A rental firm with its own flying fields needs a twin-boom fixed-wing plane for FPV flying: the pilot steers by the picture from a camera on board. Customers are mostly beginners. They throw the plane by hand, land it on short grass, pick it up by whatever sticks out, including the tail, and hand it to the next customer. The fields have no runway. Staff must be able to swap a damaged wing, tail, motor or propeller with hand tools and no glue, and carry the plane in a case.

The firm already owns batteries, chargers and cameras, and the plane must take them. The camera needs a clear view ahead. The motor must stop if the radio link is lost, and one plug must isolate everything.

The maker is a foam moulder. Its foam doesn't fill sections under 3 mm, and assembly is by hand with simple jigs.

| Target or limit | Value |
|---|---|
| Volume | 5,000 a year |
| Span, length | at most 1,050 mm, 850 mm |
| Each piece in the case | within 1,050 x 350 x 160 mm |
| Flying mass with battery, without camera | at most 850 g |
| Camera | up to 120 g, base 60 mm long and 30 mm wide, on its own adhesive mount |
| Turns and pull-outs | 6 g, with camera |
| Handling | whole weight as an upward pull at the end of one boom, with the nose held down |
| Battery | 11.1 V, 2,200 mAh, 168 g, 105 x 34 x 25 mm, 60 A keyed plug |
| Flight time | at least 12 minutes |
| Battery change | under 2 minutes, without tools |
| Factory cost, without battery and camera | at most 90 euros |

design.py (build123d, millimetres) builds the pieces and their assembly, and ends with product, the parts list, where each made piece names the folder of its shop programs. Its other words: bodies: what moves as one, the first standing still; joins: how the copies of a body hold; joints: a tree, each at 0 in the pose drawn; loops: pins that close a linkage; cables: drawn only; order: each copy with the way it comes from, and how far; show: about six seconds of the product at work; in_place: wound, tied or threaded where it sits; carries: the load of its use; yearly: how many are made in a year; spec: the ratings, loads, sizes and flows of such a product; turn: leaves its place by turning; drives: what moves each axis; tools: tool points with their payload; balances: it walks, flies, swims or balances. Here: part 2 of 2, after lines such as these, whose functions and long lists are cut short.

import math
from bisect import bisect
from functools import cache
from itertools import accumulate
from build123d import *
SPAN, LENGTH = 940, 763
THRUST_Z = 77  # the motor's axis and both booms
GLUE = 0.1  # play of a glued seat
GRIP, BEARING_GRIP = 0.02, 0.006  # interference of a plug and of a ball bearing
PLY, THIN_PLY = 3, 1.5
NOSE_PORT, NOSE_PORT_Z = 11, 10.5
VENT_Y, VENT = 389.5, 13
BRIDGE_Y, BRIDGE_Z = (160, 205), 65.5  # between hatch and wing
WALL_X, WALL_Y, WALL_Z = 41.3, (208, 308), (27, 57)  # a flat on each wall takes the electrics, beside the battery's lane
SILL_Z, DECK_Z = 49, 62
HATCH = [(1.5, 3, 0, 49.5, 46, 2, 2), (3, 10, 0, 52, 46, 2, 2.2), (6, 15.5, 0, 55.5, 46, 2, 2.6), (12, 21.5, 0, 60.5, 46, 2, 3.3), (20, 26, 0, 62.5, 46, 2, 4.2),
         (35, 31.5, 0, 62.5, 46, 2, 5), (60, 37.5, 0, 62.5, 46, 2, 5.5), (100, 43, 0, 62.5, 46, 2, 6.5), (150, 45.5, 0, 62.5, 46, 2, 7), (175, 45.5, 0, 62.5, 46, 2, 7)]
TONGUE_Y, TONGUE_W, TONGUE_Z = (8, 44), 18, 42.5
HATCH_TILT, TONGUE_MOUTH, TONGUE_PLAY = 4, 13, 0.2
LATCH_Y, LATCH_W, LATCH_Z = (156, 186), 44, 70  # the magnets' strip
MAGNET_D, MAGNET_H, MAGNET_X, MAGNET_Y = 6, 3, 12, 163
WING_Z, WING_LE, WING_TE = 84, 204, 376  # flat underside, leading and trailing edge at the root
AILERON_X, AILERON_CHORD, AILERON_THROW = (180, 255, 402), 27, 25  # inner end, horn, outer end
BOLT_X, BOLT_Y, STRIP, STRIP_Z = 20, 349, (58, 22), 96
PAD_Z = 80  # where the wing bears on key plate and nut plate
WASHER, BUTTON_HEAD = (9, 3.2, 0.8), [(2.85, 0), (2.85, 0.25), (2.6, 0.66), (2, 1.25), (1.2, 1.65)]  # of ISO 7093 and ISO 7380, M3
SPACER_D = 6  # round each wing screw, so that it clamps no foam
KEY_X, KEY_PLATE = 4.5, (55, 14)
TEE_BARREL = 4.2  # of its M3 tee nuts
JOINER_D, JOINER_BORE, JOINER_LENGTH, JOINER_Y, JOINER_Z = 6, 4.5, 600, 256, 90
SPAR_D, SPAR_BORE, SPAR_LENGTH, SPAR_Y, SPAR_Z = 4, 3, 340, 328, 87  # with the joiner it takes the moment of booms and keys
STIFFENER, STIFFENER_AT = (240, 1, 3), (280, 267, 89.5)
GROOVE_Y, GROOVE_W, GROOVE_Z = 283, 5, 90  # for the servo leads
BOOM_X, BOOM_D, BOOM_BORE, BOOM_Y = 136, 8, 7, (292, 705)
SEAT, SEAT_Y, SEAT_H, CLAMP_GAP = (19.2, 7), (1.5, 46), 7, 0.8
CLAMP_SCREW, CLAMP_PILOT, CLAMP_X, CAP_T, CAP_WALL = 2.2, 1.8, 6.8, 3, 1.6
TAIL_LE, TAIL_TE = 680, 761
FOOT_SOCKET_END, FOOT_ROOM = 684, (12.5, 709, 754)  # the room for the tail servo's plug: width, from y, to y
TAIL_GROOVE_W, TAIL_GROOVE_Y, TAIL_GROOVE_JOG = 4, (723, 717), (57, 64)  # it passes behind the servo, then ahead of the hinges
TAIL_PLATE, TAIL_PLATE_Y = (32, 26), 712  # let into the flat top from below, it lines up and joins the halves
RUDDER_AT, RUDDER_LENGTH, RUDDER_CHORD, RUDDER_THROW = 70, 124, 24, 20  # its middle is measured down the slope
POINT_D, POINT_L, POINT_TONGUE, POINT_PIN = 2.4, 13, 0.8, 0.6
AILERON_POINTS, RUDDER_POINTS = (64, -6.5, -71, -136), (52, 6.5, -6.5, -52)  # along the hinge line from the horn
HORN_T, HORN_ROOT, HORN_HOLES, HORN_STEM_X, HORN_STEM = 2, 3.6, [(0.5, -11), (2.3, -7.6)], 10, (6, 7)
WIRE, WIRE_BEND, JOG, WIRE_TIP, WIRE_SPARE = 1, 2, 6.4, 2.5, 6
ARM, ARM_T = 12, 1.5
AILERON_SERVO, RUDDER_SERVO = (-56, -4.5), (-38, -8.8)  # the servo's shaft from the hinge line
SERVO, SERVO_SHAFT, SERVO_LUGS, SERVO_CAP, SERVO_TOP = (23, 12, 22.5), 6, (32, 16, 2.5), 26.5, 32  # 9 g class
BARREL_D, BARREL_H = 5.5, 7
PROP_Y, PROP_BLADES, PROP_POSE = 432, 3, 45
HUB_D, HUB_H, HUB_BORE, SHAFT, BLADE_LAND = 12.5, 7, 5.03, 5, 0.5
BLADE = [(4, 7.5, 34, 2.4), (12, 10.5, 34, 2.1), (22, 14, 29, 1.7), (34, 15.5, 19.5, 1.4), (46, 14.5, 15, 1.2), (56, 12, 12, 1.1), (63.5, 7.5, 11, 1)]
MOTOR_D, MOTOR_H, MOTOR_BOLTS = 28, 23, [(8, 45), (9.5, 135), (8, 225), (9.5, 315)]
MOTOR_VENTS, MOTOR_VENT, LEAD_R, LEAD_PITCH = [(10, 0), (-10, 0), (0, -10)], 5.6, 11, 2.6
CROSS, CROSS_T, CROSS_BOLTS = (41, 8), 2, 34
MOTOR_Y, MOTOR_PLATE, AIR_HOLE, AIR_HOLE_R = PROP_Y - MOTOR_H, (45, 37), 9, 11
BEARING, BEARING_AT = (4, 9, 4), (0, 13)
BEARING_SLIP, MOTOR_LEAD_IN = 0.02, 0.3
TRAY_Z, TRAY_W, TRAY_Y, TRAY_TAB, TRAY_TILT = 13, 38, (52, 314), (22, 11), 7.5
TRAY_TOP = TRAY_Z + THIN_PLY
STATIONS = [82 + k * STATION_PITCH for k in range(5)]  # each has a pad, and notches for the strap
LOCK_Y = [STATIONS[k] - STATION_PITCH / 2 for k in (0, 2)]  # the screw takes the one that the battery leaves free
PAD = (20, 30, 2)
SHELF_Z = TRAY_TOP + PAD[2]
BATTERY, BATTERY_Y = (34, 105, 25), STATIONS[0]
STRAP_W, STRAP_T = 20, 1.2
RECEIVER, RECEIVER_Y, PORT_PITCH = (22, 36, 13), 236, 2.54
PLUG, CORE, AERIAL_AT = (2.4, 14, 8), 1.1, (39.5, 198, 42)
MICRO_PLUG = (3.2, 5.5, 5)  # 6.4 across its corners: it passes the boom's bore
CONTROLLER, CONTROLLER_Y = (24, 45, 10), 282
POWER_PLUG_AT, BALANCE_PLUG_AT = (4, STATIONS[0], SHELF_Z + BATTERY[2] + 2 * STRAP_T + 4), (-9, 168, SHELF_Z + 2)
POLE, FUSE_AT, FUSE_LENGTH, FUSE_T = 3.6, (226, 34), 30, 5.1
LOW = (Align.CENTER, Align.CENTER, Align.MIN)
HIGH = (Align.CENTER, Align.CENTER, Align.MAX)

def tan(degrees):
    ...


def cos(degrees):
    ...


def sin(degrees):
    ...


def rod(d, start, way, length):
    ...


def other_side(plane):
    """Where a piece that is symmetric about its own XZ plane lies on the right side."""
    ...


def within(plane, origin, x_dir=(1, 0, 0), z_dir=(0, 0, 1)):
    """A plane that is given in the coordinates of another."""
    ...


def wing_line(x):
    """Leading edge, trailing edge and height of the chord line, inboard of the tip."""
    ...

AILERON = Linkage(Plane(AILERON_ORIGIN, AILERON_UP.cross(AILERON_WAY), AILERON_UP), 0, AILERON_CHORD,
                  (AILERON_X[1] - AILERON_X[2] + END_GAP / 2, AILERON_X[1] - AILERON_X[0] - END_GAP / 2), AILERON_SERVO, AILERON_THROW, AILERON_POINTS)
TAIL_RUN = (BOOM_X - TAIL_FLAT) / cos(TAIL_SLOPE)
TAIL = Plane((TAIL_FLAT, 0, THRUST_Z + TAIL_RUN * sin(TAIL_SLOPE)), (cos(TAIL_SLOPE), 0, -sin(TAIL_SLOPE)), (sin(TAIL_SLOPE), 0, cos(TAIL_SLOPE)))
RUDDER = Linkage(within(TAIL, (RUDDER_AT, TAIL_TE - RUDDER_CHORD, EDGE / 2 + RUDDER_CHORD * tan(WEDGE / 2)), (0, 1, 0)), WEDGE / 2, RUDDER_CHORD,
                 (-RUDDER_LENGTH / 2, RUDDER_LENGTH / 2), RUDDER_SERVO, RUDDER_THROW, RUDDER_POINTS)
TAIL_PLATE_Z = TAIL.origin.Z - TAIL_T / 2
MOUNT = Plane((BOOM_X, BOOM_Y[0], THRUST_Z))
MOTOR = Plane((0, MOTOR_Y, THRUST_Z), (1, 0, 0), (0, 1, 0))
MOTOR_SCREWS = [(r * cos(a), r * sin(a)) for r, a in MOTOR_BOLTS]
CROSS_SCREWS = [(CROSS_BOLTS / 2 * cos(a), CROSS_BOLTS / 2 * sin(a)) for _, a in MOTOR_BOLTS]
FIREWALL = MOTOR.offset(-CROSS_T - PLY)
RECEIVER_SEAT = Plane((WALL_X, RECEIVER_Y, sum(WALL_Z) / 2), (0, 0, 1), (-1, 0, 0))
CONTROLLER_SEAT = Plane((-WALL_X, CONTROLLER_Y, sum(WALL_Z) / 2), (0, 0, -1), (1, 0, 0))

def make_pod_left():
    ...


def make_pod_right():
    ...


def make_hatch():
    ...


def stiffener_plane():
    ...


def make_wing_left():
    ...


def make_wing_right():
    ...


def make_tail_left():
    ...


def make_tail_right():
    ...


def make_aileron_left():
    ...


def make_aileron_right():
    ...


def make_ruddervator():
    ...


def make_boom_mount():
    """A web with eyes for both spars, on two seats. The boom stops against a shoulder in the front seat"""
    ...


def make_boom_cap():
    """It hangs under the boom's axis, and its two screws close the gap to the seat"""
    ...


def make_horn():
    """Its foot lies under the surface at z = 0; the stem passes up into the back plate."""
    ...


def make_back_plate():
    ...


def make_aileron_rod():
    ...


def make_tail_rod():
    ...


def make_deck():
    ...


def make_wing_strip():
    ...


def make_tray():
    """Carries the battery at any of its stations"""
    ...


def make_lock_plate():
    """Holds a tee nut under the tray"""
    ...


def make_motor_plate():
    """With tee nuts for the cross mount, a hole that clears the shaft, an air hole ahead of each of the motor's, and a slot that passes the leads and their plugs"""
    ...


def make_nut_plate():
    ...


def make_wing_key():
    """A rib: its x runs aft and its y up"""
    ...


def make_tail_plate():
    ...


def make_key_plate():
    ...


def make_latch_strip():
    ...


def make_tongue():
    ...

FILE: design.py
# ---------------------------------------------------------------- bought: carbon, drives, electrics

def tube(d, bore, length):
    with BuildPart() as piece:
        Cylinder(d / 2, length, align=LOW)
        Cylinder(bore / 2, length, align=LOW, mode=Mode.SUBTRACT)
    return piece.part


def make_boom():
    return tube(BOOM_D, BOOM_BORE, BOOM_Y[1] - BOOM_Y[0])


def make_joiner():
    return tube(JOINER_D, JOINER_BORE, JOINER_LENGTH)


def make_rear_spar():
    return tube(SPAR_D, SPAR_BORE, SPAR_LENGTH)


def make_spacer():
    return tube(SPACER_D, 3.2, STRIP_Z - PAD_Z)


def make_stiffener():
    with BuildPart() as strip:
        Box(*STIFFENER)
    return strip.part


def point_shank():
    """A barbed shank along x, from the knuckle to its tip."""
    r = POINT_D / 2
    barbs = [corner for x in (4, 7, 10) for corner in ((x - 0.8, r), (x, r - 0.3), (x, r))]
    with BuildPart() as shank:
        with BuildSketch():
            Polygon((0, 0), (0, r), *barbs, (POINT_L - 1.5, r), (POINT_L, r - 0.7), (POINT_L, 0), align=None)
        revolve(axis=Axis.X)
    return shank.part


def make_hinge_fork():
    """The half in wing or tail; it points ahead."""
    with BuildPart() as fork:
        add(point_shank().rotate(Axis.Z, 180))
        Sphere(POINT_D / 2)
        Box(POINT_D + 0.8, POINT_TONGUE + GLUE, 2 * POINT_D, mode=Mode.SUBTRACT)
        Cylinder(POINT_PIN / 2, POINT_D - 0.4, rotation=(90, 0, 0))
    return fork.part


def make_hinge_tongue():
    """The half in the control surface."""
    with BuildPart() as tongue:
        add(point_shank())
        Box(POINT_D + 0.2, 2 * POINT_D, 2 * POINT_D, mode=Mode.SUBTRACT)
        with BuildSketch(Plane.XZ):
            with Locations((1, 0)):
                SlotCenterToCenter(2, POINT_D - 0.4)
            Circle(POINT_PIN / 2 + 0.02, mode=Mode.SUBTRACT)
        extrude(amount=POINT_TONGUE / 2, both=True)
    return tongue.part


def make_servo_case():
    """z along the output shaft, from the bottom of the case."""
    middle = SERVO[0] / 2 - SERVO_SHAFT
    with BuildPart() as case:
        with BuildSketch():
            with Locations((middle, 0)):
                RectangleRounded(SERVO[0], SERVO[1], 0.8)
        extrude(amount=SERVO[2])
        with BuildSketch(Plane.XY.offset(SERVO_LUGS[1])):
            with Locations((middle, 0)):
                Rectangle(SERVO_LUGS[0], SERVO[1])
                with GridLocations(28, 0, 2, 1):
                    Circle(1, mode=Mode.SUBTRACT)
        extrude(amount=SERVO_LUGS[2])
        with BuildSketch(Plane.XY.offset(SERVO[2])):
            Circle(5.7)
            with Locations((6, 0)):
                Circle(2.8)
        extrude(amount=SERVO_CAP - SERVO[2])
        with Locations((0, 0, SERVO_CAP)):
            Cylinder(2.45, 6, align=HIGH, mode=Mode.SUBTRACT)
    return case.part


def make_servo_arm():
    """The splined output shaft with its arm and screw."""
    with BuildPart() as arm:
        with Locations((0, 0, SERVO_CAP - 5.9)):
            Cylinder(2.4, 8, align=LOW)
        with Locations((0, 0, SERVO_TOP)):
            Cylinder(3.5, 4.5, align=HIGH)
            Cylinder(1.9, 1.2, align=LOW)
        with BuildSketch(Plane.XY.offset(SERVO_TOP)):
            Polygon((0, -3), (ARM, -2.4), (ARM, 2.4), (0, 3), align=None)
            with Locations((ARM, 0)):
                Circle(2.5)
                Circle(1.05, mode=Mode.SUBTRACT)
            with Locations((5.5, 0), (8, 0)):
                Circle(0.5, mode=Mode.SUBTRACT)
        extrude(amount=-ARM_T)
    return arm.part


def make_connector():
    """Pivots in the servo's arm; its set screw clamps the rod in the cross hole."""
    with BuildPart() as barrel:
        Cylinder(BARREL_D / 2, BARREL_H, align=LOW)
        chamfer(barrel.edges().filter_by(GeomType.CIRCLE), 0.3)
        Cylinder(1, 4, align=HIGH)
        with Locations((0, 0, JOG / 2)):
            Cylinder(WIRE / 2 + 0.03, BARREL_D + 1, rotation=(0, 90, 0), mode=Mode.SUBTRACT)
            Cylinder(1.5, BARREL_H, align=LOW, mode=Mode.SUBTRACT)
    return barrel.part


def make_motor_base():
    with BuildPart() as base:
        Cylinder(MOTOR_D / 2 - 0.2, 3.5, align=LOW)
        Cylinder(5.75, BEARING_AT[1] + BEARING[2], align=LOW)
        Cylinder(3.9, 20, align=LOW, mode=Mode.SUBTRACT)
        for z, play in zip(BEARING_AT, (-BEARING_GRIP, BEARING_SLIP)):
            with Locations((0, 0, z)):
                Cylinder((BEARING[1] + play) / 2, BEARING[2], align=LOW, mode=Mode.SUBTRACT)
        ends = base.edges().filter_by(GeomType.CIRCLE).group_by(Axis.Z)
        chamfer([min(end, key=lambda edge: edge.radius) for end in (ends[0], ends[-1])], MOTOR_LEAD_IN)
        with Locations(*MOTOR_SCREWS):
            Cylinder(1.5, 3.5, align=LOW, mode=Mode.SUBTRACT)
        with Locations(*MOTOR_VENTS):
            Cylinder(MOTOR_VENT / 2, 3.5, align=LOW, mode=Mode.SUBTRACT)
        with Locations((0, LEAD_R + 1.5)):  # the leads' notch
            Box(3 * LEAD_PITCH + 0.4, 9, 3.5, align=LOW, mode=Mode.SUBTRACT)
    return base.part


def make_motor_stator():
    """Twelve wound teeth, 22 mm across and 8 long."""
    with BuildPart() as stator:
        with BuildSketch(Plane.XY.offset(7)):
            Circle(11)
            Circle(10.2, mode=Mode.SUBTRACT)
            with PolarLocations(10.5, 12, 15):
                Rectangle(3, 1.2, mode=Mode.SUBTRACT)
            Circle(7.2)
            Circle(5.75, mode=Mode.SUBTRACT)
        extrude(amount=8)
        with Locations((0, 0, 11)):
            with PolarLocations(8.65, 12):
                Box(3.4, 3.3, 11)
    return stator.part


def make_motor_bell():
    """With its fourteen magnets and its shaft."""
    r, shaft = MOTOR_D / 2, (BEARING[0] + BEARING_GRIP) / 2
    with BuildPart() as bell:
        with BuildSketch(Plane.XZ):
            Polygon((0, -1.8), (shaft - MOTOR_LEAD_IN, -1.8), (shaft, MOTOR_LEAD_IN - 1.8), (shaft, -0.65), (1.6, -0.65), (1.6, 0),
                    (shaft, 0), (shaft, 17), (2.7, 17), (2.7, 19.5), (r - 1, 18.5), (r - 1, 4.5), (r, 4.5),
                    (r, 19.5), (r - 1.5, 21), (6.5, MOTOR_H), (SHAFT / 2, MOTOR_H), (SHAFT / 2, MOTOR_H + 14), (SHAFT / 2 - 0.5, MOTOR_H + 14.5), (0, MOTOR_H + 14.5), align=None)
        revolve(axis=Axis.Z)
        with Locations((0, 0, 11)):
            with PolarLocations(12.2, 14):
                Box(1.9, 3.8, 9)
        with Locations((0, 0, 21)):
            with PolarLocations(9.7, 6):
                Cylinder(2.5, 6, mode=Mode.SUBTRACT)
    return bell.part


def make_cross_mount():
    """Sold with the motor. Its arms leave the base's air holes and the leads free."""
    with BuildPart() as cross:
        with BuildSketch():
            Circle(7)
            for _, angle in MOTOR_BOLTS[:2]:
                SlotOverall(*CROSS, rotation=angle)
            Circle(4, mode=Mode.SUBTRACT)
            with Locations(*CROSS_SCREWS, *MOTOR_SCREWS):
                Circle(1.6, mode=Mode.SUBTRACT)
        extrude(amount=CROSS_T)
        with Locations(*MOTOR_SCREWS):
            Cone(3.36, 1.5, 1.86, align=LOW, mode=Mode.SUBTRACT)
    return cross.part


def blade_point(station, along, height):
    """A point of a blade's section: along is a part of the chord from the leading edge, height is toward the nose."""
    r, chord, angle, _ = station
    return Vector(r, (along - 0.5) * chord * cos(angle) + height * sin(angle), HUB_H - 0.6 - (1 - along) * chord * sin(angle) - height * cos(angle))


def blade_section(station):
    """Cambered toward the nose, flat behind, with a round leading edge and a land at the trailing edge."""
    t, land = station[3], BLADE_LAND / 2
    nose = 0.4 * t / station[1]
    back = [blade_point(station, *p) for p in ((1, land), (0.65, 0.62 * t), (0.3, 0.68 * t), (nose, 0.36 * t))]
    face = [blade_point(station, *p) for p in ((nose, -0.32 * t), (1, -land))]
    return Wire([Edge.make_spline(back, parameters=[0, 1, 2, 3]), Edge.make_three_point_arc(back[-1], blade_point(station, 0, 0), face[0]),
                 Edge.make_line(*face), Edge.make_line(face[-1], back[0])])


@cache
def make_propeller():
    """z points aft. It turns clockwise as seen from behind."""
    blade = Solid.make_loft([blade_section(station) for station in BLADE])
    with BuildPart() as propeller:
        Cone(HUB_D / 2, HUB_D / 2 - HUB_H * tan(1), HUB_H, align=LOW)
        with PolarLocations(0, PROP_BLADES):
            add(blade)
        # a sliding fit on the motor's M5 shaft
        Cylinder(HUB_BORE / 2, HUB_H, align=LOW, mode=Mode.SUBTRACT)
    return propeller.part


def make_bearing_inner():
    return tube(5.6, BEARING[0], BEARING[2])


def make_bearing_outer():
    return tube(BEARING[1], 5.7, BEARING[2])


def make_circlip():
    with BuildPart() as clip:
        with BuildSketch():
            Circle(3.5)
            Circle(1.6, mode=Mode.SUBTRACT)
            Polygon((0, -1.35), (1.5, -1.35), (4, -2), (4, 2), (1.5, 1.35), (0, 1.35), align=None, mode=Mode.SUBTRACT)
        extrude(amount=0.6)
    return clip.part


def make_battery():
    with BuildPart() as pack:
        Box(*BATTERY, align=LOW)
        fillet(pack.edges().filter_by(Axis.Y), 2)
    return pack.part


def make_strap():
    """Round battery and tray, in the tray's notches. Its ends overlap on top."""
    high = SHELF_Z + BATTERY[2] - TRAY_Z
    with BuildPart() as strap:
        with BuildSketch(Plane.XZ):
            with Locations((0, high / 2)):
                RectangleRounded(BATTERY[0] + 2 * STRAP_T, high + 2 * STRAP_T, 1.4)
                RectangleRounded(BATTERY[0], high, 0.2, mode=Mode.SUBTRACT)
            with Locations((0, high + 1.5 * STRAP_T)):
                Rectangle(BATTERY[0] - 2, STRAP_T)
        extrude(amount=STRAP_W / 2, both=True)
    return strap.part


def make_pad():
    with BuildPart() as pad:
        Box(*PAD, align=LOW)
    return pad.part


def make_receiver():
    """Six servo ports at 2.54 mm pitch open aft."""
    with BuildPart() as receiver:
        Box(*RECEIVER, align=LOW)
        fillet(receiver.edges().filter_by(Axis.Z), 1.5)
        with Locations((0, RECEIVER[1] / 2, RECEIVER[2] / 2)):
            with GridLocations(PORT_PITCH, 0, 6, 1):
                Box(PLUG[0] - GRIP, PLUG[1], PLUG[2] - GRIP, mode=Mode.SUBTRACT)
        with Locations((-6, -11, RECEIVER[2])):
            Cylinder(1.5, 0.8, align=LOW)  # bind button
    return receiver.part


def make_servo_plug():
    with BuildPart() as plug:
        Box(*PLUG)
    return plug.part


def make_coupler():
    """A servo's plug in the socket of its extension lead."""
    with BuildPart() as coupler:
        Box(4, 10.5, 18)
        with Locations((0, 0, 7)):
            Box(PLUG[0], PLUG[2], PLUG[1])
    return coupler.part


def make_micro_coupler():
    """The same for a tail lead, whose plug is small enough to pass the boom."""
    with BuildPart() as coupler:
        Box(4, 7, 8)
        with Locations((0, 0, 4)):
            Box(*MICRO_PLUG)
    return coupler.part


def make_controller_board():
    """The board with six transistors, processor, regulator and capacitor."""
    with BuildPart() as board:
        Box(CONTROLLER[0] - 2, CONTROLLER[1] - 12, 2.5, align=LOW)
        with Locations((0, 0, 2.5)):
            Box(CONTROLLER[0], CONTROLLER[1], 1.6, align=LOW)
        with Locations((0, 6, 4.1)):
            with GridLocations(7, 9, 3, 2):
                Box(5, 6, 2.4, align=LOW)
        with Locations((-5, -12, 4.1), (5, -12, 4.1)):
            Box(7, 7, 1.5, align=LOW)
        add(rod(8, (0, 2 - CONTROLLER[1] / 2, 6), (0, -1, 0), 14))
    return board.part


def make_controller_sink():
    with BuildPart() as sink:
        with Locations((0, 5, 6.5)):
            Box(CONTROLLER[0] - 1, 26, 1.5, align=LOW)
            with GridLocations(4.3, 0, 6, 1):
                Box(1, 26, CONTROLLER[2] - 6.5, align=LOW)
    return sink.part


def keyed(grow):
    """The outline of an XT60 plug, with its two cut corners."""
    w, h = 7 + grow, 3.2 + grow
    return [(-w, -h), (w - 2.5, -h), (w, 2.5 - h), (w, h - 2.5), (w - 2.5, h), (-w, h)]


def make_battery_plug():
    with BuildPart() as plug:
        with BuildSketch():
            Polygon(*keyed(0.8), align=None)
        extrude(amount=-8)
        with BuildSketch():
            Polygon(*keyed(GRIP), align=None)
        extrude(amount=7.5)
    return plug.part


def make_controller_plug():
    with BuildPart() as plug:
        with BuildSketch():
            Polygon(*keyed(0.8), align=None)
        extrude(amount=16)
        with BuildSketch():
            Polygon(*keyed(0), align=None)
        extrude(amount=8, mode=Mode.SUBTRACT)
    return plug.part


def make_balance_plug():
    with BuildPart() as plug:
        Box(10, 4, 7.5, align=LOW)
        with Locations((0, -2, 0)):
            with GridLocations(6.5, 0, 2, 1):
                Box(1, 1.4, 6, align=LOW)
    return plug.part


def make_fuse():
    """An ATO blade fuse, standing in two insulated flag receptacles."""
    with BuildPart() as fuse:
        with GridLocations(0, FUSE_LENGTH / 2 + 0.5, 1, 2):
            Box(4.6, FUSE_LENGTH / 2 - 0.5, 8)
        with Locations((0, 0, 4)):
            Box(FUSE_T, 19.1, 12.3, align=LOW)
    return fuse.part


def make_aerial():
    """A sleeve dipole at the end of the receiver's coaxial lead."""
    with BuildPart() as aerial:
        Cylinder(1.5, 24, align=HIGH)
        with Locations((0, 0, -24)):
            Cylinder(0.5, 28, align=HIGH)
    return aerial.part


def make_bullet():
    """A mated pair of 3.5 mm plugs in their sleeves."""
    with BuildPart() as pair:
        Cylinder(2.4, 18)
        chamfer(pair.edges().filter_by(GeomType.CIRCLE), 0.8)
    return pair.part


# ---------------------------------------------------------------- bought: fasteners

def screw(d, length, head, key):
    """head: its outline as radius and height."""
    with BuildPart() as piece:
        with BuildSketch(Plane.XZ):
            Polygon((0, -length), (d / 2 - 0.35, -length), (d / 2, 0.35 - length), (d / 2, 0), *head, (0, head[-1][1]), align=None)
        revolve(axis=Axis.Z)
        with BuildSketch(Plane.XY.offset(head[-1][1])):
            RegularPolygon(key / 2, 6, major_radius=False)
        extrude(amount=-1.1, mode=Mode.SUBTRACT)
    return piece.part


def make_wing_screw():
    return screw(3, 22, BUTTON_HEAD, 2)


def make_motor_screw():
    with BuildPart() as piece:
        with BuildSketch(Plane.XZ):
            Polygon((0, -6), (1.2, -6), (1.5, -5.7), (1.5, -1.86), (3.36, 0), (0, 0), align=None)
        revolve(axis=Axis.Z)
        with BuildSketch():
            RegularPolygon(1, 6, major_radius=False)
        extrude(amount=-1.3, mode=Mode.SUBTRACT)
    return piece.part


def make_cross_screw():
    return screw(3, 6, BUTTON_HEAD, 2)


def make_clamp_screw():
    with BuildPart() as piece:
        with BuildSketch(Plane.XZ):
            Polygon((0, -9.5), (0.2, -9.5), (CLAMP_SCREW / 2, -7.74), (CLAMP_SCREW / 2, 0), (2.1, 0), (2.1, 1.06), (1.4, 1.83), (0, 1.83), align=None)
        revolve(axis=Axis.Z)
        with Locations((0, 0, 1.83)):
            for angle in (0, 90):
                Box(2, 0.5, 1, rotation=(0, 0, angle), align=HIGH, mode=Mode.SUBTRACT)
    return piece.part


def make_thumb_screw():
    with BuildPart() as piece:
        with BuildSketch(Plane.XZ):
            Polygon((0, -6), (1.15, -6), (1.5, -5.65), (1.5, 0), (3, 0), (3, 5), (6, 5), (6, 7.5), (0, 7.5), align=None)
        revolve(axis=Axis.Z)
        with Locations((0, 0, 5)):
            with PolarLocations(6.2, 18):
                Cylinder(0.6, 2.5, align=LOW, mode=Mode.SUBTRACT)
    return piece.part


def make_set_screw():
    return screw(3, 3, [(1.49, 0)], 1.5)


def nut(d, flats, height, collar=None):
    with BuildPart() as piece:
        with BuildSketch():
            RegularPolygon(flats / 2, 6, major_radius=False)
        extrude(amount=height)
        if collar:
            with Locations((0, 0, height)):
                Cone(*collar, align=LOW)
        Cylinder(d / 2, 4 * height, mode=Mode.SUBTRACT)
    return piece.part


def make_propeller_nut():
    return nut(SHAFT, 8, 4.7, (3.75, 3.2, 1.5))


def make_connector_nut():
    return nut(2, 4, 1.6)


def make_washer():
    return tube(*WASHER)


def make_wave_washer():
    """Drawn flat, as it sits under the screw's head."""
    return tube(7, 3.2, 0.5)


def make_tee_nut():
    # Its four prongs, which bite into the plywood and keep it from turning, are left out
    with BuildPart() as tee:
        Cylinder(TEE_BARREL / 2, PLY - 0.2, align=LOW)
        Cylinder(5, 1, align=HIGH)
        Cylinder(1.5, 10, mode=Mode.SUBTRACT)
    return tee.part


def make_magnet():
    with BuildPart() as magnet:
        Cylinder(MAGNET_D / 2, MAGNET_H, align=LOW)
        chamfer(magnet.edges().filter_by(GeomType.CIRCLE), 0.2)
    return magnet.part


# ---------------------------------------------------------------- assembly

def sides(plane):
    return [plane.location, other_side(plane).location]


def sides_of(plane):
    """The same for a piece that is symmetric about its own YZ plane: it is only shifted."""
    return [plane.location, Pos(-2 * plane.origin.X, 0, 0) * plane.location]


def four(name):
    """The places of a linkage's piece: left and right aileron, left and right ruddervator."""
    return [*sides(getattr(AILERON, name)), *sides(getattr(RUDDER, name))]


def aft(x, y, z):
    return Plane((x, y, z), (1, 0, 0), (0, 1, 0)).location


def hinge_points():
    """The places of the hinge points, surface by surface as above."""
    return [sides(point)[k] for link in (AILERON, RUDDER) for k in (0, 1) for point in link.points]


RECEIVER_AT, CONTROLLER_AT = RECEIVER_SEAT.offset(PAD[2]), CONTROLLER_SEAT.offset(PAD[2])
PORTS = [within(RECEIVER_AT, ((k - 2.5) * PORT_PITCH, RECEIVER[1] / 2, RECEIVER[2] / 2)) for k in range(5)]  # throttle, then four servos
COUPLER_X, COUPLER_Y, COUPLER_Z = (13, 22.5), 312, 75  # under the wing: aileron, tail
COUPLER, MICRO_COUPLER = (Plane((x, COUPLER_Y, COUPLER_Z), (0, 0, 1), (0, -1, 0)) for x in COUPLER_X)
FOOT_COUPLER = within(TAIL, (TAIL_RUN, FOOT_ROOM[1] + 14, 0), (0, 0, 1), (0, 1, 0))
BULLETS = [(-21 + k * 6, 334, 48) for k in (-1, 0, 1)]
PADS = [*(Plane((0, y, TRAY_TOP), (0, 1, 0), (0, 0, 1)) for y in STATIONS), RECEIVER_SEAT, CONTROLLER_SEAT]
XT60 = Plane(POWER_PLUG_AT, (0, 1, 0), (-1, 0, 0))
FUSE = Vector(FUSE_T / 2 - WALL_X, *FUSE_AT)
CAPS = [within(MOUNT, (0, y, 0)) for y in SEAT_Y]
CAP_SCREWS = [within(cap, (x, 0, -CLAMP_GAP / 2 - CAP_T), z_dir=(0, 0, -1)) for cap in CAPS for x in (CLAMP_X, -CLAMP_X)]
TEE_NUTS = [*(Plane((x, BOLT_Y, PAD_Z - PLY)) for x in (BOLT_X, -BOLT_X)), *(Plane((0, y, TRAY_Z - PLY)) for y in LOCK_Y), *(within(FIREWALL, (x, y, 0)) for x, y in CROSS_SCREWS)]

if __name__ == "__main__":
    boom, stiffener, ruddervator, fork, tongue, key = make_boom(), make_stiffener(), make_ruddervator(), make_hinge_fork(), make_hinge_tongue(), make_wing_key()
    mount, cap, clamp_screw, cross_screw, lock_plate, micro_coupler = make_boom_mount(), make_boom_cap(), make_clamp_screw(), make_cross_screw(), make_lock_plate(), make_micro_coupler()
    horn, back_plate, aileron_rod, tail_rod = make_horn(), make_back_plate(), make_aileron_rod(), make_tail_rod()
    servo_case, servo_arm, connector, set_screw, connector_nut = make_servo_case(), make_servo_arm(), make_connector(), make_set_screw(), make_connector_nut()
    inner, outer, motor_screw, wing_screw, washer, tee_nut = make_bearing_inner(), make_bearing_outer(), make_motor_screw(), make_wing_screw(), make_washer(), make_tee_nut()
    magnet, pad, servo_plug, coupler, bullet, spacer, wave_washer = make_magnet(), make_pad(), make_servo_plug(), make_coupler(), make_bullet(), make_spacer(), make_wave_washer()
    assembly = Compound(children=[
        Location() * make_pod_left(),  # Pod left-1
        Location() * make_pod_right(),  # Pod right-1
        Location() * make_hatch(),  # Hatch-1
        Location((0, 0, DECK_Z - THIN_PLY)) * make_deck(),  # Deck-1
        Location((0, sum(TONGUE_Y) / 2, TONGUE_Z)) * make_tongue(),  # Tongue-1
        Location((0, MAGNET_Y, LATCH_Z)) * make_latch_strip(),  # Latch strip-1
        *[Location((x, MAGNET_Y, z)) * magnet for z in (LATCH_Z, LATCH_Z + PLY) for x in (MAGNET_X, -MAGNET_X)],  # Magnet
        Location((0, 0, TRAY_Z)) * make_tray(),  # Tray-1
        *[Location((0, y, TRAY_Z - PLY)) * lock_plate for y in LOCK_Y],  # Lock plate
        Location((0, LOCK_Y[1], TRAY_TOP)) * make_thumb_screw(),  # Thumb screw-1
        Location((0, WING_LE - 1 - KEY_PLATE[1] / 2, PAD_Z)) * make_key_plate(),  # Key plate-1
        Location((0, BOLT_Y, PAD_Z - PLY)) * make_nut_plate(),  # Nut plate-1
        *[at.location * tee_nut for at in TEE_NUTS],  # Tee nut
        FIREWALL.location * make_motor_plate(),  # Motor plate-1
        MOTOR.offset(-CROSS_T).location * make_cross_mount(),  # Cross mount-1
        *[within(MOTOR, (x, y, 0)).location * cross_screw for x, y in CROSS_SCREWS],  # Cross screw
        MOTOR.location * make_motor_base(),  # Motor base-1
        MOTOR.location * make_motor_stator(),  # Motor stator-1
        MOTOR.location * make_motor_bell(),  # Motor bell-1
        *[MOTOR.offset(z).location * outer for z in BEARING_AT],  # Bearing outer
        *[MOTOR.offset(z).location * inner for z in BEARING_AT],  # Bearing inner
        MOTOR.offset(-0.65).location * make_circlip(),  # Circlip-1
        *[within(MOTOR, (x, y, -CROSS_T), z_dir=(0, 0, -1)).location * motor_screw for x, y in MOTOR_SCREWS],  # Motor screw
        within(MOTOR, (0, 0, MOTOR_H), (cos(PROP_POSE), -sin(PROP_POSE), 0)).location * make_propeller(),  # Propeller-1
        MOTOR.offset(MOTOR_H + HUB_H).location * make_propeller_nut(),  # Propeller nut-1
        Location() * make_wing_left(),  # Wing left-1
        Location() * make_wing_right(),  # Wing right-1
        Plane((-JOINER_LENGTH / 2, JOINER_Y, JOINER_Z), z_dir=(1, 0, 0)).location * make_joiner(),  # Joiner-1
        Plane((-SPAR_LENGTH / 2, SPAR_Y, SPAR_Z), z_dir=(1, 0, 0)).location * make_rear_spar(),  # Rear spar-1
        *[Location((x, BOLT_Y, PAD_Z)) * spacer for x in (BOLT_X, -BOLT_X)],  # Spacer
        *[place * stiffener for place in sides(stiffener_plane())],  # Stiffener
        *[Plane((x - PLY / 2, 0, 0), (0, 1, 0), (1, 0, 0)).location * key for x in (KEY_X, -KEY_X)],  # Wing key
        *[place * mount for place in sides_of(MOUNT)],  # Boom mount
        *[place * cap for at in CAPS for place in sides_of(at)],  # Boom cap
        *[place * clamp_screw for at in CAP_SCREWS for place in sides_of(at)],  # Clamp screw
        Location((0, BOLT_Y, STRIP_Z)) * make_wing_strip(),  # Wing strip-1
        *[Location((x, BOLT_Y, STRIP_Z + THIN_PLY)) * washer for x in (BOLT_X, -BOLT_X)],  # Washer
        *[Location((x, BOLT_Y, STRIP_Z + THIN_PLY + WASHER[2])) * wave_washer for x in (BOLT_X, -BOLT_X)],  # Wave washer
        *[Location((x, BOLT_Y, STRIP_Z + THIN_PLY + WASHER[2] + 0.5)) * wing_screw for x in (BOLT_X, -BOLT_X)],  # Wing screw
        *[aft(x, BOOM_Y[0], THRUST_Z) * boom for x in (BOOM_X, -BOOM_X)],  # Boom
        sides(TAIL)[0] * make_tail_left(),  # Tail left-1
        sides(TAIL)[1] * make_tail_right(),  # Tail right-1
        Location((0, TAIL_PLATE_Y, TAIL_PLATE_Z)) * make_tail_plate(),  # Tail plate-1
        sides(AILERON.surface)[0] * make_aileron_left(),  # Aileron left-1
        sides(AILERON.surface)[1] * make_aileron_right(),  # Aileron right-1

        *[place * ruddervator for place in sides(RUDDER.surface)],  # Ruddervator
        *[place * fork for place in hinge_points()],  # Hinge fork
        *[place * tongue for place in hinge_points()],  # Hinge tongue
        *[place * horn for place in sides(AILERON.horn)],  # Aileron horn
        *[place * horn for place in sides(RUDDER.horn)],  # Tail horn
        *[place * back_plate for place in sides(AILERON.plate)],  # Aileron back plate
        *[place * back_plate for place in sides(RUDDER.plate)],  # Tail back plate
        *[place * aileron_rod for place in sides(AILERON.rod)],  # Aileron rod
        *[place * tail_rod for place in sides(RUDDER.rod)],  # Tail rod
        *[place * servo_case for place in four("servo")],  # Servo case
        *[place * servo_arm for place in four("arm")],  # Servo arm
        *[place * connector for place in four("barrel")],  # Connector
        *[place * set_screw for place in four("set_screw")],  # Set screw
        *[place * connector_nut for place in four("nut")],  # Connector nut
        *[at.location * pad for at in PADS],  # Pad
        Location((0, BATTERY_Y, SHELF_Z)) * make_battery(),  # Battery-1
        Location((0, BATTERY_Y, TRAY_Z)) * make_strap(),  # Strap-1
        XT60.location * make_battery_plug(),  # Battery plug-1
        XT60.location * make_controller_plug(),  # Controller plug-1
        Location(FUSE) * make_fuse(),  # Fuse-1
        aft(*BALANCE_PLUG_AT) * make_balance_plug(),  # Balance plug-1
        CONTROLLER_AT.location * make_controller_board(),  # Controller board-1
        CONTROLLER_AT.location * make_controller_sink(),  # Controller sink-1
        RECEIVER_AT.location * make_receiver(),  # Receiver-1
        aft(*AERIAL_AT) * make_aerial(),  # Aerial-1
        *[at.location * servo_plug for at in PORTS],  # Servo plug
        *[place * coupler for at in (COUPLER, FOOT_COUPLER) for place in sides(at)],  # Coupler
        *[place * micro_coupler for place in sides(MICRO_COUPLER)],  # Micro coupler
        *[aft(*at) * bullet for at in BULLETS],  # Bullet plug
    ])


# ---------------------------------------------------------------- product

FOAM, BLACK = "#2c2d30 plastic", "black plastic"
MOTOR_NAME = "brushless outrunner motor 2208, 2400 rpm/V, 11.1 V 20 A, 30 A peak"
SERVO_NAME = "micro servo 9 g with arm, 5 V, 0.16 N m stall"
CONTROLLER_NAME = "brushless speed controller 30 A, 11.1 V, with 5 V 3 A regulator, low-voltage and overheat cut-off"
HINGE_NAME = "nylon hinge point 2.4 x 26, barbed, with a steel pin"
SERVO_STALL, SERVO_SPEED = 0.16, 545  # N m, degrees a second
X, Y, Z = (1, 0, 0), (0, 1, 0), (0, 0, 1)
RIGHT, AHEAD, DOWN = (-1, 0, 0), (0, -1, 0), (0, 0, -1)


def xyz(v, side=1):
    """A point or direction of the left side as a list; side -1 mirrors it."""
    x, y, z = Vector(v)
    return [round(side * x, 4), round(y, 4), round(z, 4)]


def foam(folder):
    return {"folder": folder, "material": "foam", "finish": FOAM}


def plywood(folder, finish="plywood"):
    return {"folder": folder, "material": "plywood", "finish": finish}


def bought(name, finish, material, grams, **more):
    return {"bought": name, "finish": finish, "material": material, "grams": grams, **more}


def thread(male, d, pitch, start, end):
    return {"male": male, "d": d, "pitch": pitch, "from": list(start), "to": list(end)}


def copies(name, count):
    return [f"{name}-{k + 1}" for k in range(count)]


def put(names, way=None, travel=30):
    return {"put": [names] if isinstance(names, str) else names, **({"from": xyz(way), "travel": travel} if way else {})}


def lead(d, finish, points, side=1):
    return {"d": d, "finish": finish, "through": [["airframe", xyz(at, side), xyz(Vector(way).normalized(), side)] for at, way in points]}


def ribbon(points, side=1, finishes=("brown", "red", "orange")):
    """The cores of a flat lead, side by side: ground, 5 V and signal. A point is its place, its direction and the way its flat face looks."""
    across = lambda way, flat: Vector(flat).cross(Vector(way)).normalized() * CORE
    return [lead(CORE, f"{colour} plastic", [(Vector(at) + across(way, flat) * (k - (len(finishes) - 1) / 2), way) for at, way, flat in points], side)
            for k, colour in enumerate(finishes)]


class Control:
    """The copies, joints and steps of one control surface. side is 1 on the left and -1 on the right; before counts the hinge points of the earlier ones."""

    def __init__(self, number, name, link, side, kind, surface, panel, before):
        self.name, self.link, self.side, self.surface, self.panel = name, link, side, surface, panel
        self.horn, self.plate, self.rod = (f"{kind} {piece}-{1 if side > 0 else 2}" for piece in ("horn", "back plate", "rod"))
        self.case, self.arm, self.barrel, self.screw, self.nut = (f"{piece}-{number}" for piece in ("Servo case", "Servo arm", "Connector", "Set screw", "Connector nut"))
        self.forks, self.tongues = (copies(piece, before + len(link.points))[before:] for piece in ("Hinge fork", "Hinge tongue"))
        self.axis = xyz(link.hinge.y_dir * -side, side)  # a positive turn raises the trailing edge

    def bodies(self):
        return {self.name: [self.surface, self.horn, self.plate, *self.tongues], f"{self.name} arm": [self.arm], f"{self.name} rod": [self.rod, self.barrel, self.screw, self.nut]}

    def joins(self):
        return [[a, b, "glue"] for a, b in (*((fork, self.panel) for fork in self.forks), *((tongue, self.surface) for tongue in self.tongues),
                                           (self.case, self.panel), (self.horn, self.surface), (self.plate, self.surface), (self.plate, self.horn),
                                           (self.nut, self.barrel), (self.screw, self.barrel))]  # the last two are thread-locker, which a key undoes

    def joints(self):
        hinge = lambda name, on, moves, plane: {"name": name, "type": "hinge", "on": on, "moves": moves, "at": xyz(plane.origin, self.side), "axis": self.axis}
        return [{**hinge(self.name, "airframe", self.name, self.link.points[1]), "range": [-self.link.throw, self.link.throw]},
                hinge(f"{self.name} servo", "airframe", f"{self.name} arm", self.link.arm.offset(SERVO_CAP - 2)),
                hinge(f"{self.name} link", f"{self.name} arm", f"{self.name} rod", self.link.barrel)]

    def loop(self):
        return {"between": [f"{self.name} rod", self.name], "at": xyz(self.link.rod.origin, self.side), "axis": self.axis}

    def drive(self):
        ratio = (self.link.depth / 2 - HORN_HOLES[0][1]) / ARM
        return {"joint": self.name, "by": [self.case, self.arm], "rated": round(SERVO_STALL / 2 * ratio, 2), "peak": round(SERVO_STALL * ratio, 2), "speed": round(SERVO_SPEED / ratio), "brake": False}

    def groups(self):
        way = lambda v: xyz(v, self.side)
        link = self.link
        return [{"group": f"{self.name} servo", "steps": [put([self.case, self.arm]), put(self.barrel, way(link.barrel.z_dir), 10), put(self.nut, way(-link.barrel.z_dir), 3)]},
                {"group": self.name, "steps": [put(self.surface), put(self.horn, way(-link.horn.z_dir), 12), put(self.plate, way(link.horn.z_dir), 8),
                                               *(put(list(pair), way(-link.axis.x_dir), 18) for pair in zip(self.forks, self.tongues))]}]

    def steps(self):
        way = lambda v: xyz(v, self.side)
        link = self.link
        return [put(f"@{self.name} servo", way(-link.hinge.z_dir)), put(f"@{self.name}", way(link.axis.x_dir), 45),
                {"put": [self.rod], "in_place": "threaded"},  # hooked into the horn, then slid into the connector with the surface swung aside
                put(self.screw, way(link.barrel.z_dir), 6)]


CONTROLS = [Control(1, "left aileron", AILERON, 1, "Aileron", "Aileron left-1", "Wing left-1", 0),
            Control(2, "right aileron", AILERON, -1, "Aileron", "Aileron right-1", "Wing right-1", len(AILERON_POINTS)),
            Control(3, "left ruddervator", RUDDER, 1, "Tail", "Ruddervator-1", "Tail left-1", 2 * len(AILERON_POINTS)),
            Control(4, "right ruddervator", RUDDER, -1, "Tail", "Ruddervator-2", "Tail right-1", 2 * len(AILERON_POINTS) + len(RUDDER_POINTS))]


def to_port(start, flat, port, turn_y):
    """A flat lead that runs aft, turns round behind the battery's lane, and comes forward into a port of the receiver."""
    start, end = Vector(start), PORTS[port].origin + Vector(0, PLUG[1] / 2, 0)
    a, b = (Vector(p.X, turn_y, p.Z) for p in (start, end))
    over = (b - a).normalized()
    return ribbon([(start, Y, flat), (a, Y, -over), ((a + b) / 2 + Vector(Y) * (b - a).length / 2, over, Y), (b, AHEAD, over), (end, AHEAD, DOWN)])


def servo_leads(side):
    """Aileron and tail lead of one side: one above the other along the wing's groove to their couplers, and on to the receiver in a loop that lets the wing lift 70 mm."""
    on_tail = lambda at, way, flat=Z: (TAIL.from_local_coords(at), *(TAIL.from_local_coords(v) - TAIL.origin for v in (way, flat)))
    into = lambda x, z, nose: [((x + 6, GROOVE_Y, z), RIGHT, Z), ((x, GROOVE_Y + 7, z - 3), (0, 1, -1), (0, 1, 1)), ((x, COUPLER_Y - nose, COUPLER_Z), Y, Z)]
    case, high, low, r = RUDDER_AT - SERVO_TOP + 4, GROOVE_Z - 0.8, GROOVE_Z - 2.3, 5
    (behind, ahead), (x0, x1), socket, plug, under = TAIL_GROOVE_Y, TAIL_GROOVE_JOG, FOOT_ROOM[1] + 5, FOOT_ROOM[1] + 28, -7.5
    start = AILERON.servo.from_local_coords((-3.5, 0, 0))
    aileron = [((start.X, GROOVE_Y, high), RIGHT, Z), *into(COUPLER_X[0], high, 14)]
    tail = [on_tail((case, TAIL_TE - RUDDER_CHORD + RUDDER_SERVO[0] - SERVO_SHAFT + SERVO[0], -1.8), Y), on_tail((case, behind - r + 0.5, -1.8), Y), on_tail((case + r, behind, -1.8), X),
            on_tail((x0 - 2, behind, -1.8), X), on_tail((x0 + 2, behind - 1.7, -1.8), (x1 - x0, ahead - behind, 0)), on_tail((x1 - 2, ahead + 1.7, -1.8), (x1 - x0, ahead - behind, 0)),
            on_tail((x1 + 2, ahead, -1.8), X), on_tail((TAIL_RUN - 24, ahead, -1.8), X), on_tail((TAIL_RUN - r, ahead, under), X), on_tail((TAIL_RUN + 1, ahead + 6, under), Y),
            on_tail((TAIL_RUN, plug + 4, under), Y), on_tail((TAIL_RUN, plug + 4 - under / 2, under / 2), Z, AHEAD), on_tail((TAIL_RUN, plug + 4, 0), AHEAD, DOWN), on_tail((TAIL_RUN, plug, 0), AHEAD, DOWN)]
    extension = [on_tail((TAIL_RUN, socket, 0), AHEAD), on_tail((TAIL_RUN, BOOM_Y[1], 0), AHEAD), ((BOOM_X, BOOM_Y[0] + 2, THRUST_Z), AHEAD, Z), ((BOOM_X, GROOVE_Y + r + 1, THRUST_Z), AHEAD, Z),
                 ((BOOM_X - r - 1, GROOVE_Y, THRUST_Z + 1.5), (-1, 0, 0.5), Z), ((BOOM_X - 22, GROOVE_Y, low), RIGHT, Z), *into(COUPLER_X[1], low, 6.5)]
    out = [*ribbon(aileron, side), *ribbon(tail, side), *ribbon(extension, side)]
    for x, rear, port in zip(COUPLER_X, (9, 4), (3, 4) if side > 0 else (2, 1)):
        out += to_port((side * x, COUPLER_Y + rear, COUPLER_Z), Z, port, COUPLER_Y + 13)
    return out


def power_leads():
    """The pack's leads are 120 long and reach the hatch from every station, with the pack turned round at the last three. With 140 to the fuse, the plug lifts 60 over the sill."""
    (px, py, pz), pack = POWER_PLUG_AT, BATTERY_Y + BATTERY[1] / 2
    board = lambda across, end: CONTROLLER_AT.from_local_coords((across, end * CONTROLLER[1] / 2, 5))
    out, r = [], 13
    for k, finish in ((-1, "red rubber"), (1, "black rubber")):
        pole, x0, x1, far = py - k * POLE, -1.7 * k, 28 + 1.7 * k, pack + 12
        out.append(lead(3, finish, [((x0, pack, pz - 12), Y), ((x0, far, pz - 12), Y), (((x0 + x1) / 2, far + (x1 - x0) / 2, pz - 10), X), ((x1, far, pz - 7), AHEAD),
                                    ((x1, pole + r, pz), AHEAD), ((x1 - r, pole, pz), RIGHT), ((px + 8, pole, pz), RIGHT)]))
        pole, x = py + k * POLE, -28 + 2 * k
        run = [((px - 16, pole, pz), RIGHT), ((x + r, pole, pz), RIGHT), ((x, pole + r, pz), Y), ((x, BRIDGE_Y[0], pz - 6 + 3 * k), Y)]
        if k < 0:
            out += [lead(3, finish, [*run, (FUSE - Vector(0, FUSE_LENGTH / 2, 0), Y)]), lead(3, finish, [(FUSE + Vector(0, FUSE_LENGTH / 2, 0), Y), (board(8, -1), Y)])]
        else:
            out.append(lead(3, finish, [*run, ((x - 4, FUSE.Y, board(-8, -1).Z), Y), (board(-8, -1), Y)]))
    for k, (x, y, z) in enumerate(BULLETS):
        at = lambda along, r: MOTOR.from_local_coords((LEAD_PITCH * (k - 1), r, along))
        out.append(lead(2.4, "black rubber", [(board(5 * k - 9, 1), Y), ((x, y - 9, z), Y)]))
        out.append(lead(2.4, "black rubber", [((x, y + 9, z), Y), (at(-16, LEAD_R), Y), (at(0, LEAD_R), Y), (at(5.5, LEAD_R - 1), Y)]))
    return [*out, *to_port(board(8, 1), RIGHT, 0, COUPLER_Y),
            *ribbon([((-10, pack, SHELF_Z + 12), Y, Z), (BALANCE_PLUG_AT, Y, Z)], finishes=("black", "yellow", "blue", "red")),
            lead(1.1, "grey plastic", [(RECEIVER_AT.from_local_coords((0, -RECEIVER[1] / 2, 4)), AHEAD), (AERIAL_AT, AHEAD)])]


def stick(roll, pitch, yaw):
    """The surfaces for stick positions from -1 to 1."""
    return {"left aileron": -AILERON_THROW * roll, "right aileron": AILERON_THROW * roll,
            "left ruddervator": RUDDER_THROW * (pitch + yaw), "right ruddervator": RUDDER_THROW * (pitch - yaw)}


PODS, WINGS, TAILS = ((f"{piece} left-1", f"{piece} right-1") for piece in ("Pod", "Wing", "Tail"))
TILT = 7  # the wing goes in nose down by this angle
MOUNTS, KEYS, TEES = copies("Boom mount", 2), copies("Wing key", 2), copies("Tee nut", len(TEE_NUTS))

product = {
    "name": "Sky Hawk twin-boom FPV airplane",
    "yearly": 5000,
    "pieces": {
        "Pod left": foam("pod_left"), "Pod right": foam("pod_right"), "Hatch": foam("hatch"),
        "Wing left": foam("wing_left"), "Wing right": foam("wing_right"), "Aileron left": foam("aileron_left"), "Aileron right": foam("aileron_right"),
        "Tail left": foam("tail_left"), "Tail right": foam("tail_right"), "Ruddervator": foam("ruddervator"),
        "Deck": plywood("deck", "#3a3c42 paint"), "Wing strip": plywood("wing_strip", "#2c2d30 paint"), "Tray": plywood("tray"), "Tongue": plywood("tongue"),
        "Motor plate": plywood("motor_plate"), "Nut plate": plywood("nut_plate"), "Wing key": plywood("wing_key"), "Key plate": plywood("key_plate"), "Latch strip": plywood("latch_strip"),
        "Lock plate": plywood("lock_plate"), "Tail plate": plywood("tail_plate"),
        "Boom mount": {"folder": "boom_mount", "material": "PA6-GF30", "finish": BLACK},
        "Boom cap": {"folder": "boom_cap", "material": "PA6-GF30", "finish": BLACK},
        "Aileron horn": {"folder": "horn", "material": "PA6", "finish": "white plastic"},
        "Tail horn": {"folder": "horn", "material": "PA6", "finish": BLACK},
        "Aileron back plate": {"folder": "back_plate", "material": "PA6", "finish": "white plastic"},
        "Tail back plate": {"folder": "back_plate", "material": "PA6", "finish": BLACK},
        "Aileron rod": {"folder": "aileron_rod", "material": "stainless spring steel 301", "finish": "stainless steel"},
        "Tail rod": {"folder": "tail_rod", "material": "stainless spring steel 301", "finish": "stainless steel"},
        "Hinge fork": bought(HINGE_NAME, BLACK, "PA6", 0.07), "Hinge tongue": bought(HINGE_NAME, BLACK, "PA6", 0.06),
        "Propeller": bought("propeller 5 x 3, three blades, balanced, bore 5", BLACK, "PA6-GF30", 4),
        "Boom": bought("carbon fibre tube 8 x 7, cut to 413", "#1d1e20 plastic", "carbon fibre", 7.5),
        "Joiner": bought("carbon fibre tube 6 x 4.5, cut to 600", "#1d1e20 plastic", "carbon fibre", 11.5),
        "Rear spar": bought("carbon fibre tube 4 x 3, cut to 340", "#1d1e20 plastic", "carbon fibre", 2.8),
        "Stiffener": bought("carbon fibre strip 3 x 1, cut to 240", "#1d1e20 plastic", "carbon fibre", 1.1),
        "Motor base": bought(MOTOR_NAME, "black paint", "aluminium", 5, threads=[thread(False, 3, 0.5, (x, y, 0), (x, y, 3.5)) for x, y in MOTOR_SCREWS]),
        "Motor stator": bought(MOTOR_NAME, "copper", "steel", 14),
        "Motor bell": bought(MOTOR_NAME, "aluminium", "steel", 16, threads=[thread(True, SHAFT, 0.8, (0, 0, MOTOR_H + 14.5), (0, 0, MOTOR_H + 5))]),
        "Bearing outer": {"bought": "BEARING 684"}, "Bearing inner": {"bought": "BEARING 684"}, "Circlip": {"bought": "DIN6799 3.2"},
        "Cross mount": bought("cross mount for 22 mm motors, holes 16 and 19, circle 34", "black paint", "aluminium", 2.3),
        "Motor screw": bought("countersunk screw ISO 10642 M3x6 with dry nylon locking patch", "blackened steel", "steel", 0.47, threads=[thread(True, 3, 0.5, (0, 0, -6), (0, 0, -1.86))]),
        "Cross screw": bought("button-head screw ISO 7380 M3x6 with dry nylon locking patch", "blackened steel", "steel", 0.53, threads=[thread(True, 3, 0.5, (0, 0, -6), (0, 0, 0))]),
        "Propeller nut": {"bought": "ISO7040 M5"}, "Clamp screw": {"bought": "TAPPING 2.2x9.5"},
        "Thumb screw": bought("knurled thumb screw DIN 464 M3x6, nylon", BLACK, "PA6", 0.5, threads=[thread(True, 3, 0.5, (0, 0, -6), (0, 0, 0))]),
        "Wing screw": {"bought": "ISO7380 M3x22", "finish": "blackened steel"}, "Washer": bought("large washer ISO 7093 M3", "zinc steel", "steel", 0.35),
        "Wave washer": {"bought": "DIN137 M3", "finish": "zinc steel"}, "Spacer": bought("nylon spacer 6 x 3.2 x 16", "white plastic", "PA6", 0.4),
        "Tee nut": bought("pronged tee nut M3", "zinc steel", "steel", 0.7, threads=[thread(False, 3, 0.5, (0, 0, PLY - 0.2), (0, 0, -1))]),
        "Magnet": {"bought": "MAGNET 6x3"},
        "Servo case": bought(SERVO_NAME, "#23262e plastic", "ABS", 8.4), "Servo arm": bought(SERVO_NAME, BLACK, "PA6", 0.6),
        "Connector": bought("pushrod connector for 1 mm wire, M2 stem", "chrome", "brass", 0.9,
                            threads=[thread(True, 2, 0.4, (0, 0, -4), (0, 0, -1.6)), thread(False, 3, 0.5, (0, 0, BARREL_H), (0, 0, JOG / 2))]),
        "Set screw": {"bought": "ISO4026 M3x3"}, "Connector nut": {"bought": "ISO4032 M2"},
        "Battery": bought("lithium-polymer battery pack 3S 11.1 V 2200 mAh 25C", "#2a55a8 plastic", "plastic", 168),
        "Battery plug": bought("XT60 battery socket 60 A", "yellow plastic", "PA6", 3.5), "Controller plug": bought("XT60 plug 60 A", "yellow plastic", "PA6", 3.5),
        "Fuse": bought("ATO blade fuse 25 A 32 V in two insulated receptacles", "orange plastic", "PA6", 3),
        "Balance plug": bought("JST-XH balance plug, 4 pins", "white plastic", "PA6", 0.3),
        "Strap": bought("hook-and-loop strap 20 mm", "black fabric", "fabric", 2, flexible=True),
        "Pad": bought("self-adhesive hook-and-loop pad 20 x 30", "black fabric", "fabric", 0.4),
        "Controller board": bought(CONTROLLER_NAME, "green plastic", "FR4", 19), "Controller sink": bought(CONTROLLER_NAME, "aluminium", "aluminium", 3.2),
        "Receiver": bought("radio receiver 2.4 GHz, 6 channels, 5 V, with failsafe", "dark grey plastic", "ABS", 7),
        "Aerial": bought("2.4 GHz dipole antenna on a coaxial lead", "brass", "brass", 0.5),
        "Servo plug": bought("servo plug, 3 pins at 2.54 mm", BLACK, "PA6", 0.3), "Coupler": bought("servo extension socket with plug, 3 pins at 2.54 mm", BLACK, "PA6", 0.8),
        "Micro coupler": bought("servo extension socket with plug, 3 pins at 1.25 mm, 1 A", "white plastic", "PA6", 0.2),
        "Bullet plug": bought("bullet plug pair 3.5 mm, 40 A, sleeved", "red plastic", "brass", 1.1)},
    "bodies": {"airframe": ["Pod left-1"],
               "propeller": ["Motor bell-1", "Bearing inner-1", "Bearing inner-2", "Circlip-1", "Propeller-1", "Propeller nut-1"],
               **{name: parts for c in CONTROLS for name, parts in c.bodies().items()}},
    "joins": [[*PODS, "glue"], [*WINGS, "glue"], [*TAILS, "glue"], *(["Tail plate-1", tail, "glue"] for tail in TAILS),
              *([plate, pod, "glue"] for pod in PODS for plate in (*copies("Lock plate", 2), "Key plate-1", "Nut plate-1", "Motor plate-1", "Latch strip-1")),
              *([part, spar, "glue"] for spar in ("Joiner-1", "Rear spar-1") for part in (*WINGS, *KEYS, *MOUNTS)),
              *([f"{part}-{k + 1}", wing, "glue"] for k, wing in enumerate(WINGS) for part in ("Stiffener", "Spacer", "Wing key", "Boom mount")),
              *([part, "Hatch-1", "glue"] for part in ("Deck-1", "Tongue-1", "Magnet-3", "Magnet-4")),
              *(join for k in (1, 2) for join in (
                  [f"Boom-{k}", TAILS[k - 1], "glue"], *([f"Boom-{k}", f"Boom cap-{cap}", "clamp"] for cap in (k, k + 2)),
                  [f"Magnet-{k}", "Latch strip-1", "glue"], [f"Magnet-{k}", f"Magnet-{k + 2}", "magnet"],
                  [f"Bearing inner-{k}", "Motor bell-1", "press"])),
              ["Bearing outer-1", "Motor base-1", "press"], ["Bearing outer-2", "Motor base-1", "glue"],  # anaerobic retaining compound
              *([tee, plate, "glue"] for tee, plate in zip(TEES, ("Nut plate-1", "Nut plate-1", *copies("Lock plate", 2), *["Motor plate-1"] * 4))),
              ["Circlip-1", "Motor bell-1", "snap"], *([pad, on, "glue"] for pad, on in zip(copies("Pad", len(PADS)), (*["Tray-1"] * len(STATIONS), *PODS))),
              *([screw, "Motor base-1", "glue"] for screw in copies("Motor screw", 4)),  # the thread's dry nylon patch, which a key undoes
              *([screw, tee, "glue"] for screw, tee in zip(copies("Cross screw", 4), TEES[4:])),  # a nylon patch too
              ["Aerial-1", "Pod left-1", "glue"], ["Fuse-1", "Pod right-1", "glue"],  # a strip of tape
              ["Pad-6", "Receiver-1", "glue"], ["Pad-7", "Controller board-1", "glue"],  # hook and loop, which peels off
              ["Strap-1", "Tray-1", "tie"], ["Strap-1", "Battery-1", "tie"],  # the strap closes by hook and loop, and the pads keep the pack from sliding
              ["Battery plug-1", "Controller plug-1", "press"], *([plug, "Receiver-1", "press"] for plug in copies("Servo plug", 5)),  # sprung contacts, pulled by hand
              *(join for c in CONTROLS for join in c.joins())],
    "joints": [{"name": "propeller", "type": "hinge", "on": "airframe", "moves": "propeller", "at": xyz(MOTOR.offset(BEARING_AT[1]).origin), "axis": list(AHEAD)},
               *(joint for c in CONTROLS for joint in c.joints())],
    "loops": [c.loop() for c in CONTROLS],
    "drives": [{"joint": "propeller", "by": ["Motor stator-1", "Motor bell-1"], "rated": 0.08, "peak": 0.12, "speed": 26600 * 6, "brake": False},
               *(c.drive() for c in CONTROLS)],
    "tools": [{"on": "Deck-1", "at": [0, 52, DECK_Z], "payload_kg": 0.12}],  # an action camera on its own adhesive mount
    "balances": True,  # it flies
    # 11.1 V, 20 A at most: battery -> XT60 plug (pulling it isolates everything) -> 25 A fuse in the red lead -> speed controller; leads of 16 AWG.
    # Motor, three phases: speed controller -> bullet plugs -> slot in the motor plate -> notch in the motor's base. It has no sensor and no holding brake.
    # Full throttle, standing, with a power coefficient of 0.058 and 0.115 ohm in the circuit: 14.5 A, 22,600 rpm and 6.3 N at 11.1 V;
    # 18 A, 0.066 N m, 25,300 rpm and 7.9 N on a full pack of 12.6 V. That is 90% of the motor's rating and 60% of the controller's. The drive's speed is without load.
    # 5 V, 3 A: the controller's regulator -> throttle lead -> receiver port 1. The receiver's failsafe cuts the throttle; there is no stop button.
    # Servos, 5 V, 0.7 A each at stall, each with its own driver and potentiometer: receiver ports 2 to 5 -> extensions -> couplers -> wing groove.
    # A tail servo plugs into a coupler in its foot; from there an extension of 600 runs through the boom, its small plug first. Servo leads have three cores of 26 AWG.
    # The aerial lies along the pod's wall, away from the carbon.
    "cables": [*power_leads(), *servo_leads(1), *servo_leads(-1)],
    "order": [
        # No press force passes through a bearing's balls: a sleeve drives the rear bearing on the shaft by its inner ring,
        # and a hollow anvil backs the front bearing's inner ring while the rotor goes in.
        {"group": "rotor", "steps": [put("Motor bell-1"), put(["Bearing outer-2", "Bearing inner-2"], AHEAD, 22)]},
        {"group": "motor", "steps": [
            put(["Motor base-1", "Motor stator-1"]), put(["Bearing outer-1", "Bearing inner-1"], AHEAD, 8),
            put("@rotor", Y), put("Circlip-1", RIGHT, 20),  # so far as its own maker builds it; it is bought whole
            put("Cross mount-1", AHEAD, 8), put(copies("Motor screw", 4), AHEAD, 10)]},
        {"group": "nut plate", "steps": [put("Nut plate-1"), put(TEES[:2], DOWN, 8)]},
        *({"group": f"lock {k}", "steps": [put(f"Lock plate-{k}"), put(TEES[k + 1], DOWN, 8)]} for k in (1, 2)),
        {"group": "motor plate", "steps": [put("Motor plate-1"), put(TEES[4:], AHEAD, 8)]},
        {"group": "latch", "steps": [put("Latch strip-1"), put(["Magnet-1", "Magnet-2"], Z, 8)]},
        {"group": "tray", "steps": [put("Tray-1"), put(copies("Pad", len(STATIONS)), Z, 8), put("Battery-1", Z), {"put": ["Strap-1"], "in_place": "wound"}]},
        {"group": "hatch", "steps": [put("Hatch-1"), put("Deck-1", Z), put("Tongue-1", DOWN, 10), put(["Magnet-3", "Magnet-4"], DOWN, 35)]},
        *(group for c in CONTROLS for group in c.groups()),
        {"group": "tail", "steps": [
            put("Tail plate-1"), put("Tail left-1", Z), put("Tail right-1", Z), *CONTROLS[2].steps(), *CONTROLS[3].steps(), put(copies("Boom", 2), AHEAD, 55),
            *(put(f"Coupler-{k}", xyz(-TAIL.z_dir, side), 18) for k, side in ((3, 1), (4, -1)))]},
        # Spars, keys and mounts make a frame that lines up both panels and sets the booms' spacing and incidence.
        {"group": "wing", "steps": [
            put("Joiner-1"), *(put(part, way, JOINER_LENGTH / 2 + 10) for pair in (KEYS, MOUNTS) for part, way in zip(pair, (X, RIGHT))), put("Rear spar-1", X, SPAR_LENGTH + 60),
            put("Wing left-1", Z), put("Wing right-1", Z), put([*copies("Stiffener", 2), *copies("Spacer", 2)], DOWN), *CONTROLS[0].steps(), *CONTROLS[1].steps(),
            put("@tail", DOWN), put(copies("Boom cap", 4), DOWN, 12), put(copies("Clamp screw", 8), DOWN, 14)]},
        put("Pod left-1"), *(put(part, RIGHT, 45) for part in ("@lock 1", "@lock 2", "@nut plate", "@latch", "Key plate-1", "@motor plate")), put("Pod right-1", RIGHT, 50),
        put("@motor", Y), put(copies("Cross screw", 4), Y, 28),
        *({"put": parts, "path": [[-20 * side, 0, 0], [0, 0, 80]]} for parts, side in (
            (["Pad-6"], 1), (["Pad-7"], -1), (["Receiver-1"], 1), (["Controller board-1", "Controller sink-1"], -1), (["Fuse-1"], -1))),
        *({"put": [plug], "path": [[0, 10, 0], [-20, 0, 0], [0, 0, 75]]} for plug in copies("Servo plug", 5)),
        {"put": copies("Bullet plug", 3), "path": [[6, -15, 0], [0, 0, 60]]}, put([*copies("Coupler", 2), *copies("Micro coupler", 2)], Z, 35),
        {"put": ["Aerial-1"], "path": [[-15, 0, 0], [0, -60, 0], [0, 0, 50]]},
        {"put": ["@wing"], "turn": {"at": [0, WING_LE, wing_line(0)[2]], "axis": list(X), "angle": TILT}, "path": [[0, 18 * cos(TILT), 18 * sin(TILT)], [0, 0, 50]]},
        put("Wing strip-1", Z, 10), put(copies("Washer", 2), Z, 10), put(copies("Wave washer", 2), Z, 10), put(copies("Wing screw", 2), Z),
        put("Propeller-1", Y, 25), put("Propeller nut-1", Y, 15),
        {"put": ["@tray"], "turn": {"at": [0, TRAY_Y[1] + 3, TRAY_TOP], "axis": list(X), "angle": -TRAY_TILT}, "path": [[0, -180 * cos(TRAY_TILT), 180 * sin(TRAY_TILT)], [0, 0, 70]]},
        put("Thumb screw-1", Z, 85), {"put": ["Balance plug-1"], "path": [[0, 0, 30], [0, -30, 0], [0, 0, 50]]},
        put("Controller plug-1", Z, 50), {"put": ["Battery plug-1"], "path": [[10, 0, 0], [0, 0, 50]]},
        {"put": ["@hatch"], "turn": {"at": [0, HATCH[0][0], SILL_Z], "axis": list(X), "angle": HATCH_TILT}, "path": [[0, 6 * cos(HATCH_TILT), 6 * sin(HATCH_TILT)], [0, 0, 60]]}],
    "show": [{"move": {**stick(1, 0, 0), "propeller": 360}, "seconds": 0.8}, {"move": {**stick(-1, 0, 0), "propeller": 1080}, "seconds": 1, "steady": True},
             {"move": {**stick(0, 1, 0), "propeller": 2160}, "seconds": 1, "steady": True}, {"move": {**stick(0, -1, 0), "propeller": 3240}, "seconds": 1, "steady": True},
             {"move": {**stick(0.6, 0, 1), "propeller": 4320}, "seconds": 0.9, "steady": True}, {"move": {**stick(-0.6, 0, -1), "propeller": 5400}, "seconds": 0.9, "steady": True},
             {"move": {**stick(0, 0, 0), "propeller": 6120}, "seconds": 0.8}],
    "carries": [{"on": ["Deck-1"], "newtons": 7}],  # the camera in a turn of 6 g
    "spec": {"size": [SPAN, LENGTH, None], "grams": 643, "volts": 11.1,
             "flows": [{"of": "air", "in": [0, 8, NOSE_PORT_Z], "out": [0, VENT_Y, 96], "bore": 5},  # cooling air; the pod isn't sealed
                       {"of": "air", "in": [0, 8, NOSE_PORT_Z], "out": [0, MOTOR_Y + 12, THRUST_Z - MOTOR_D / 2 - 1.3], "bore": 2}]},  # and on past the motor
}
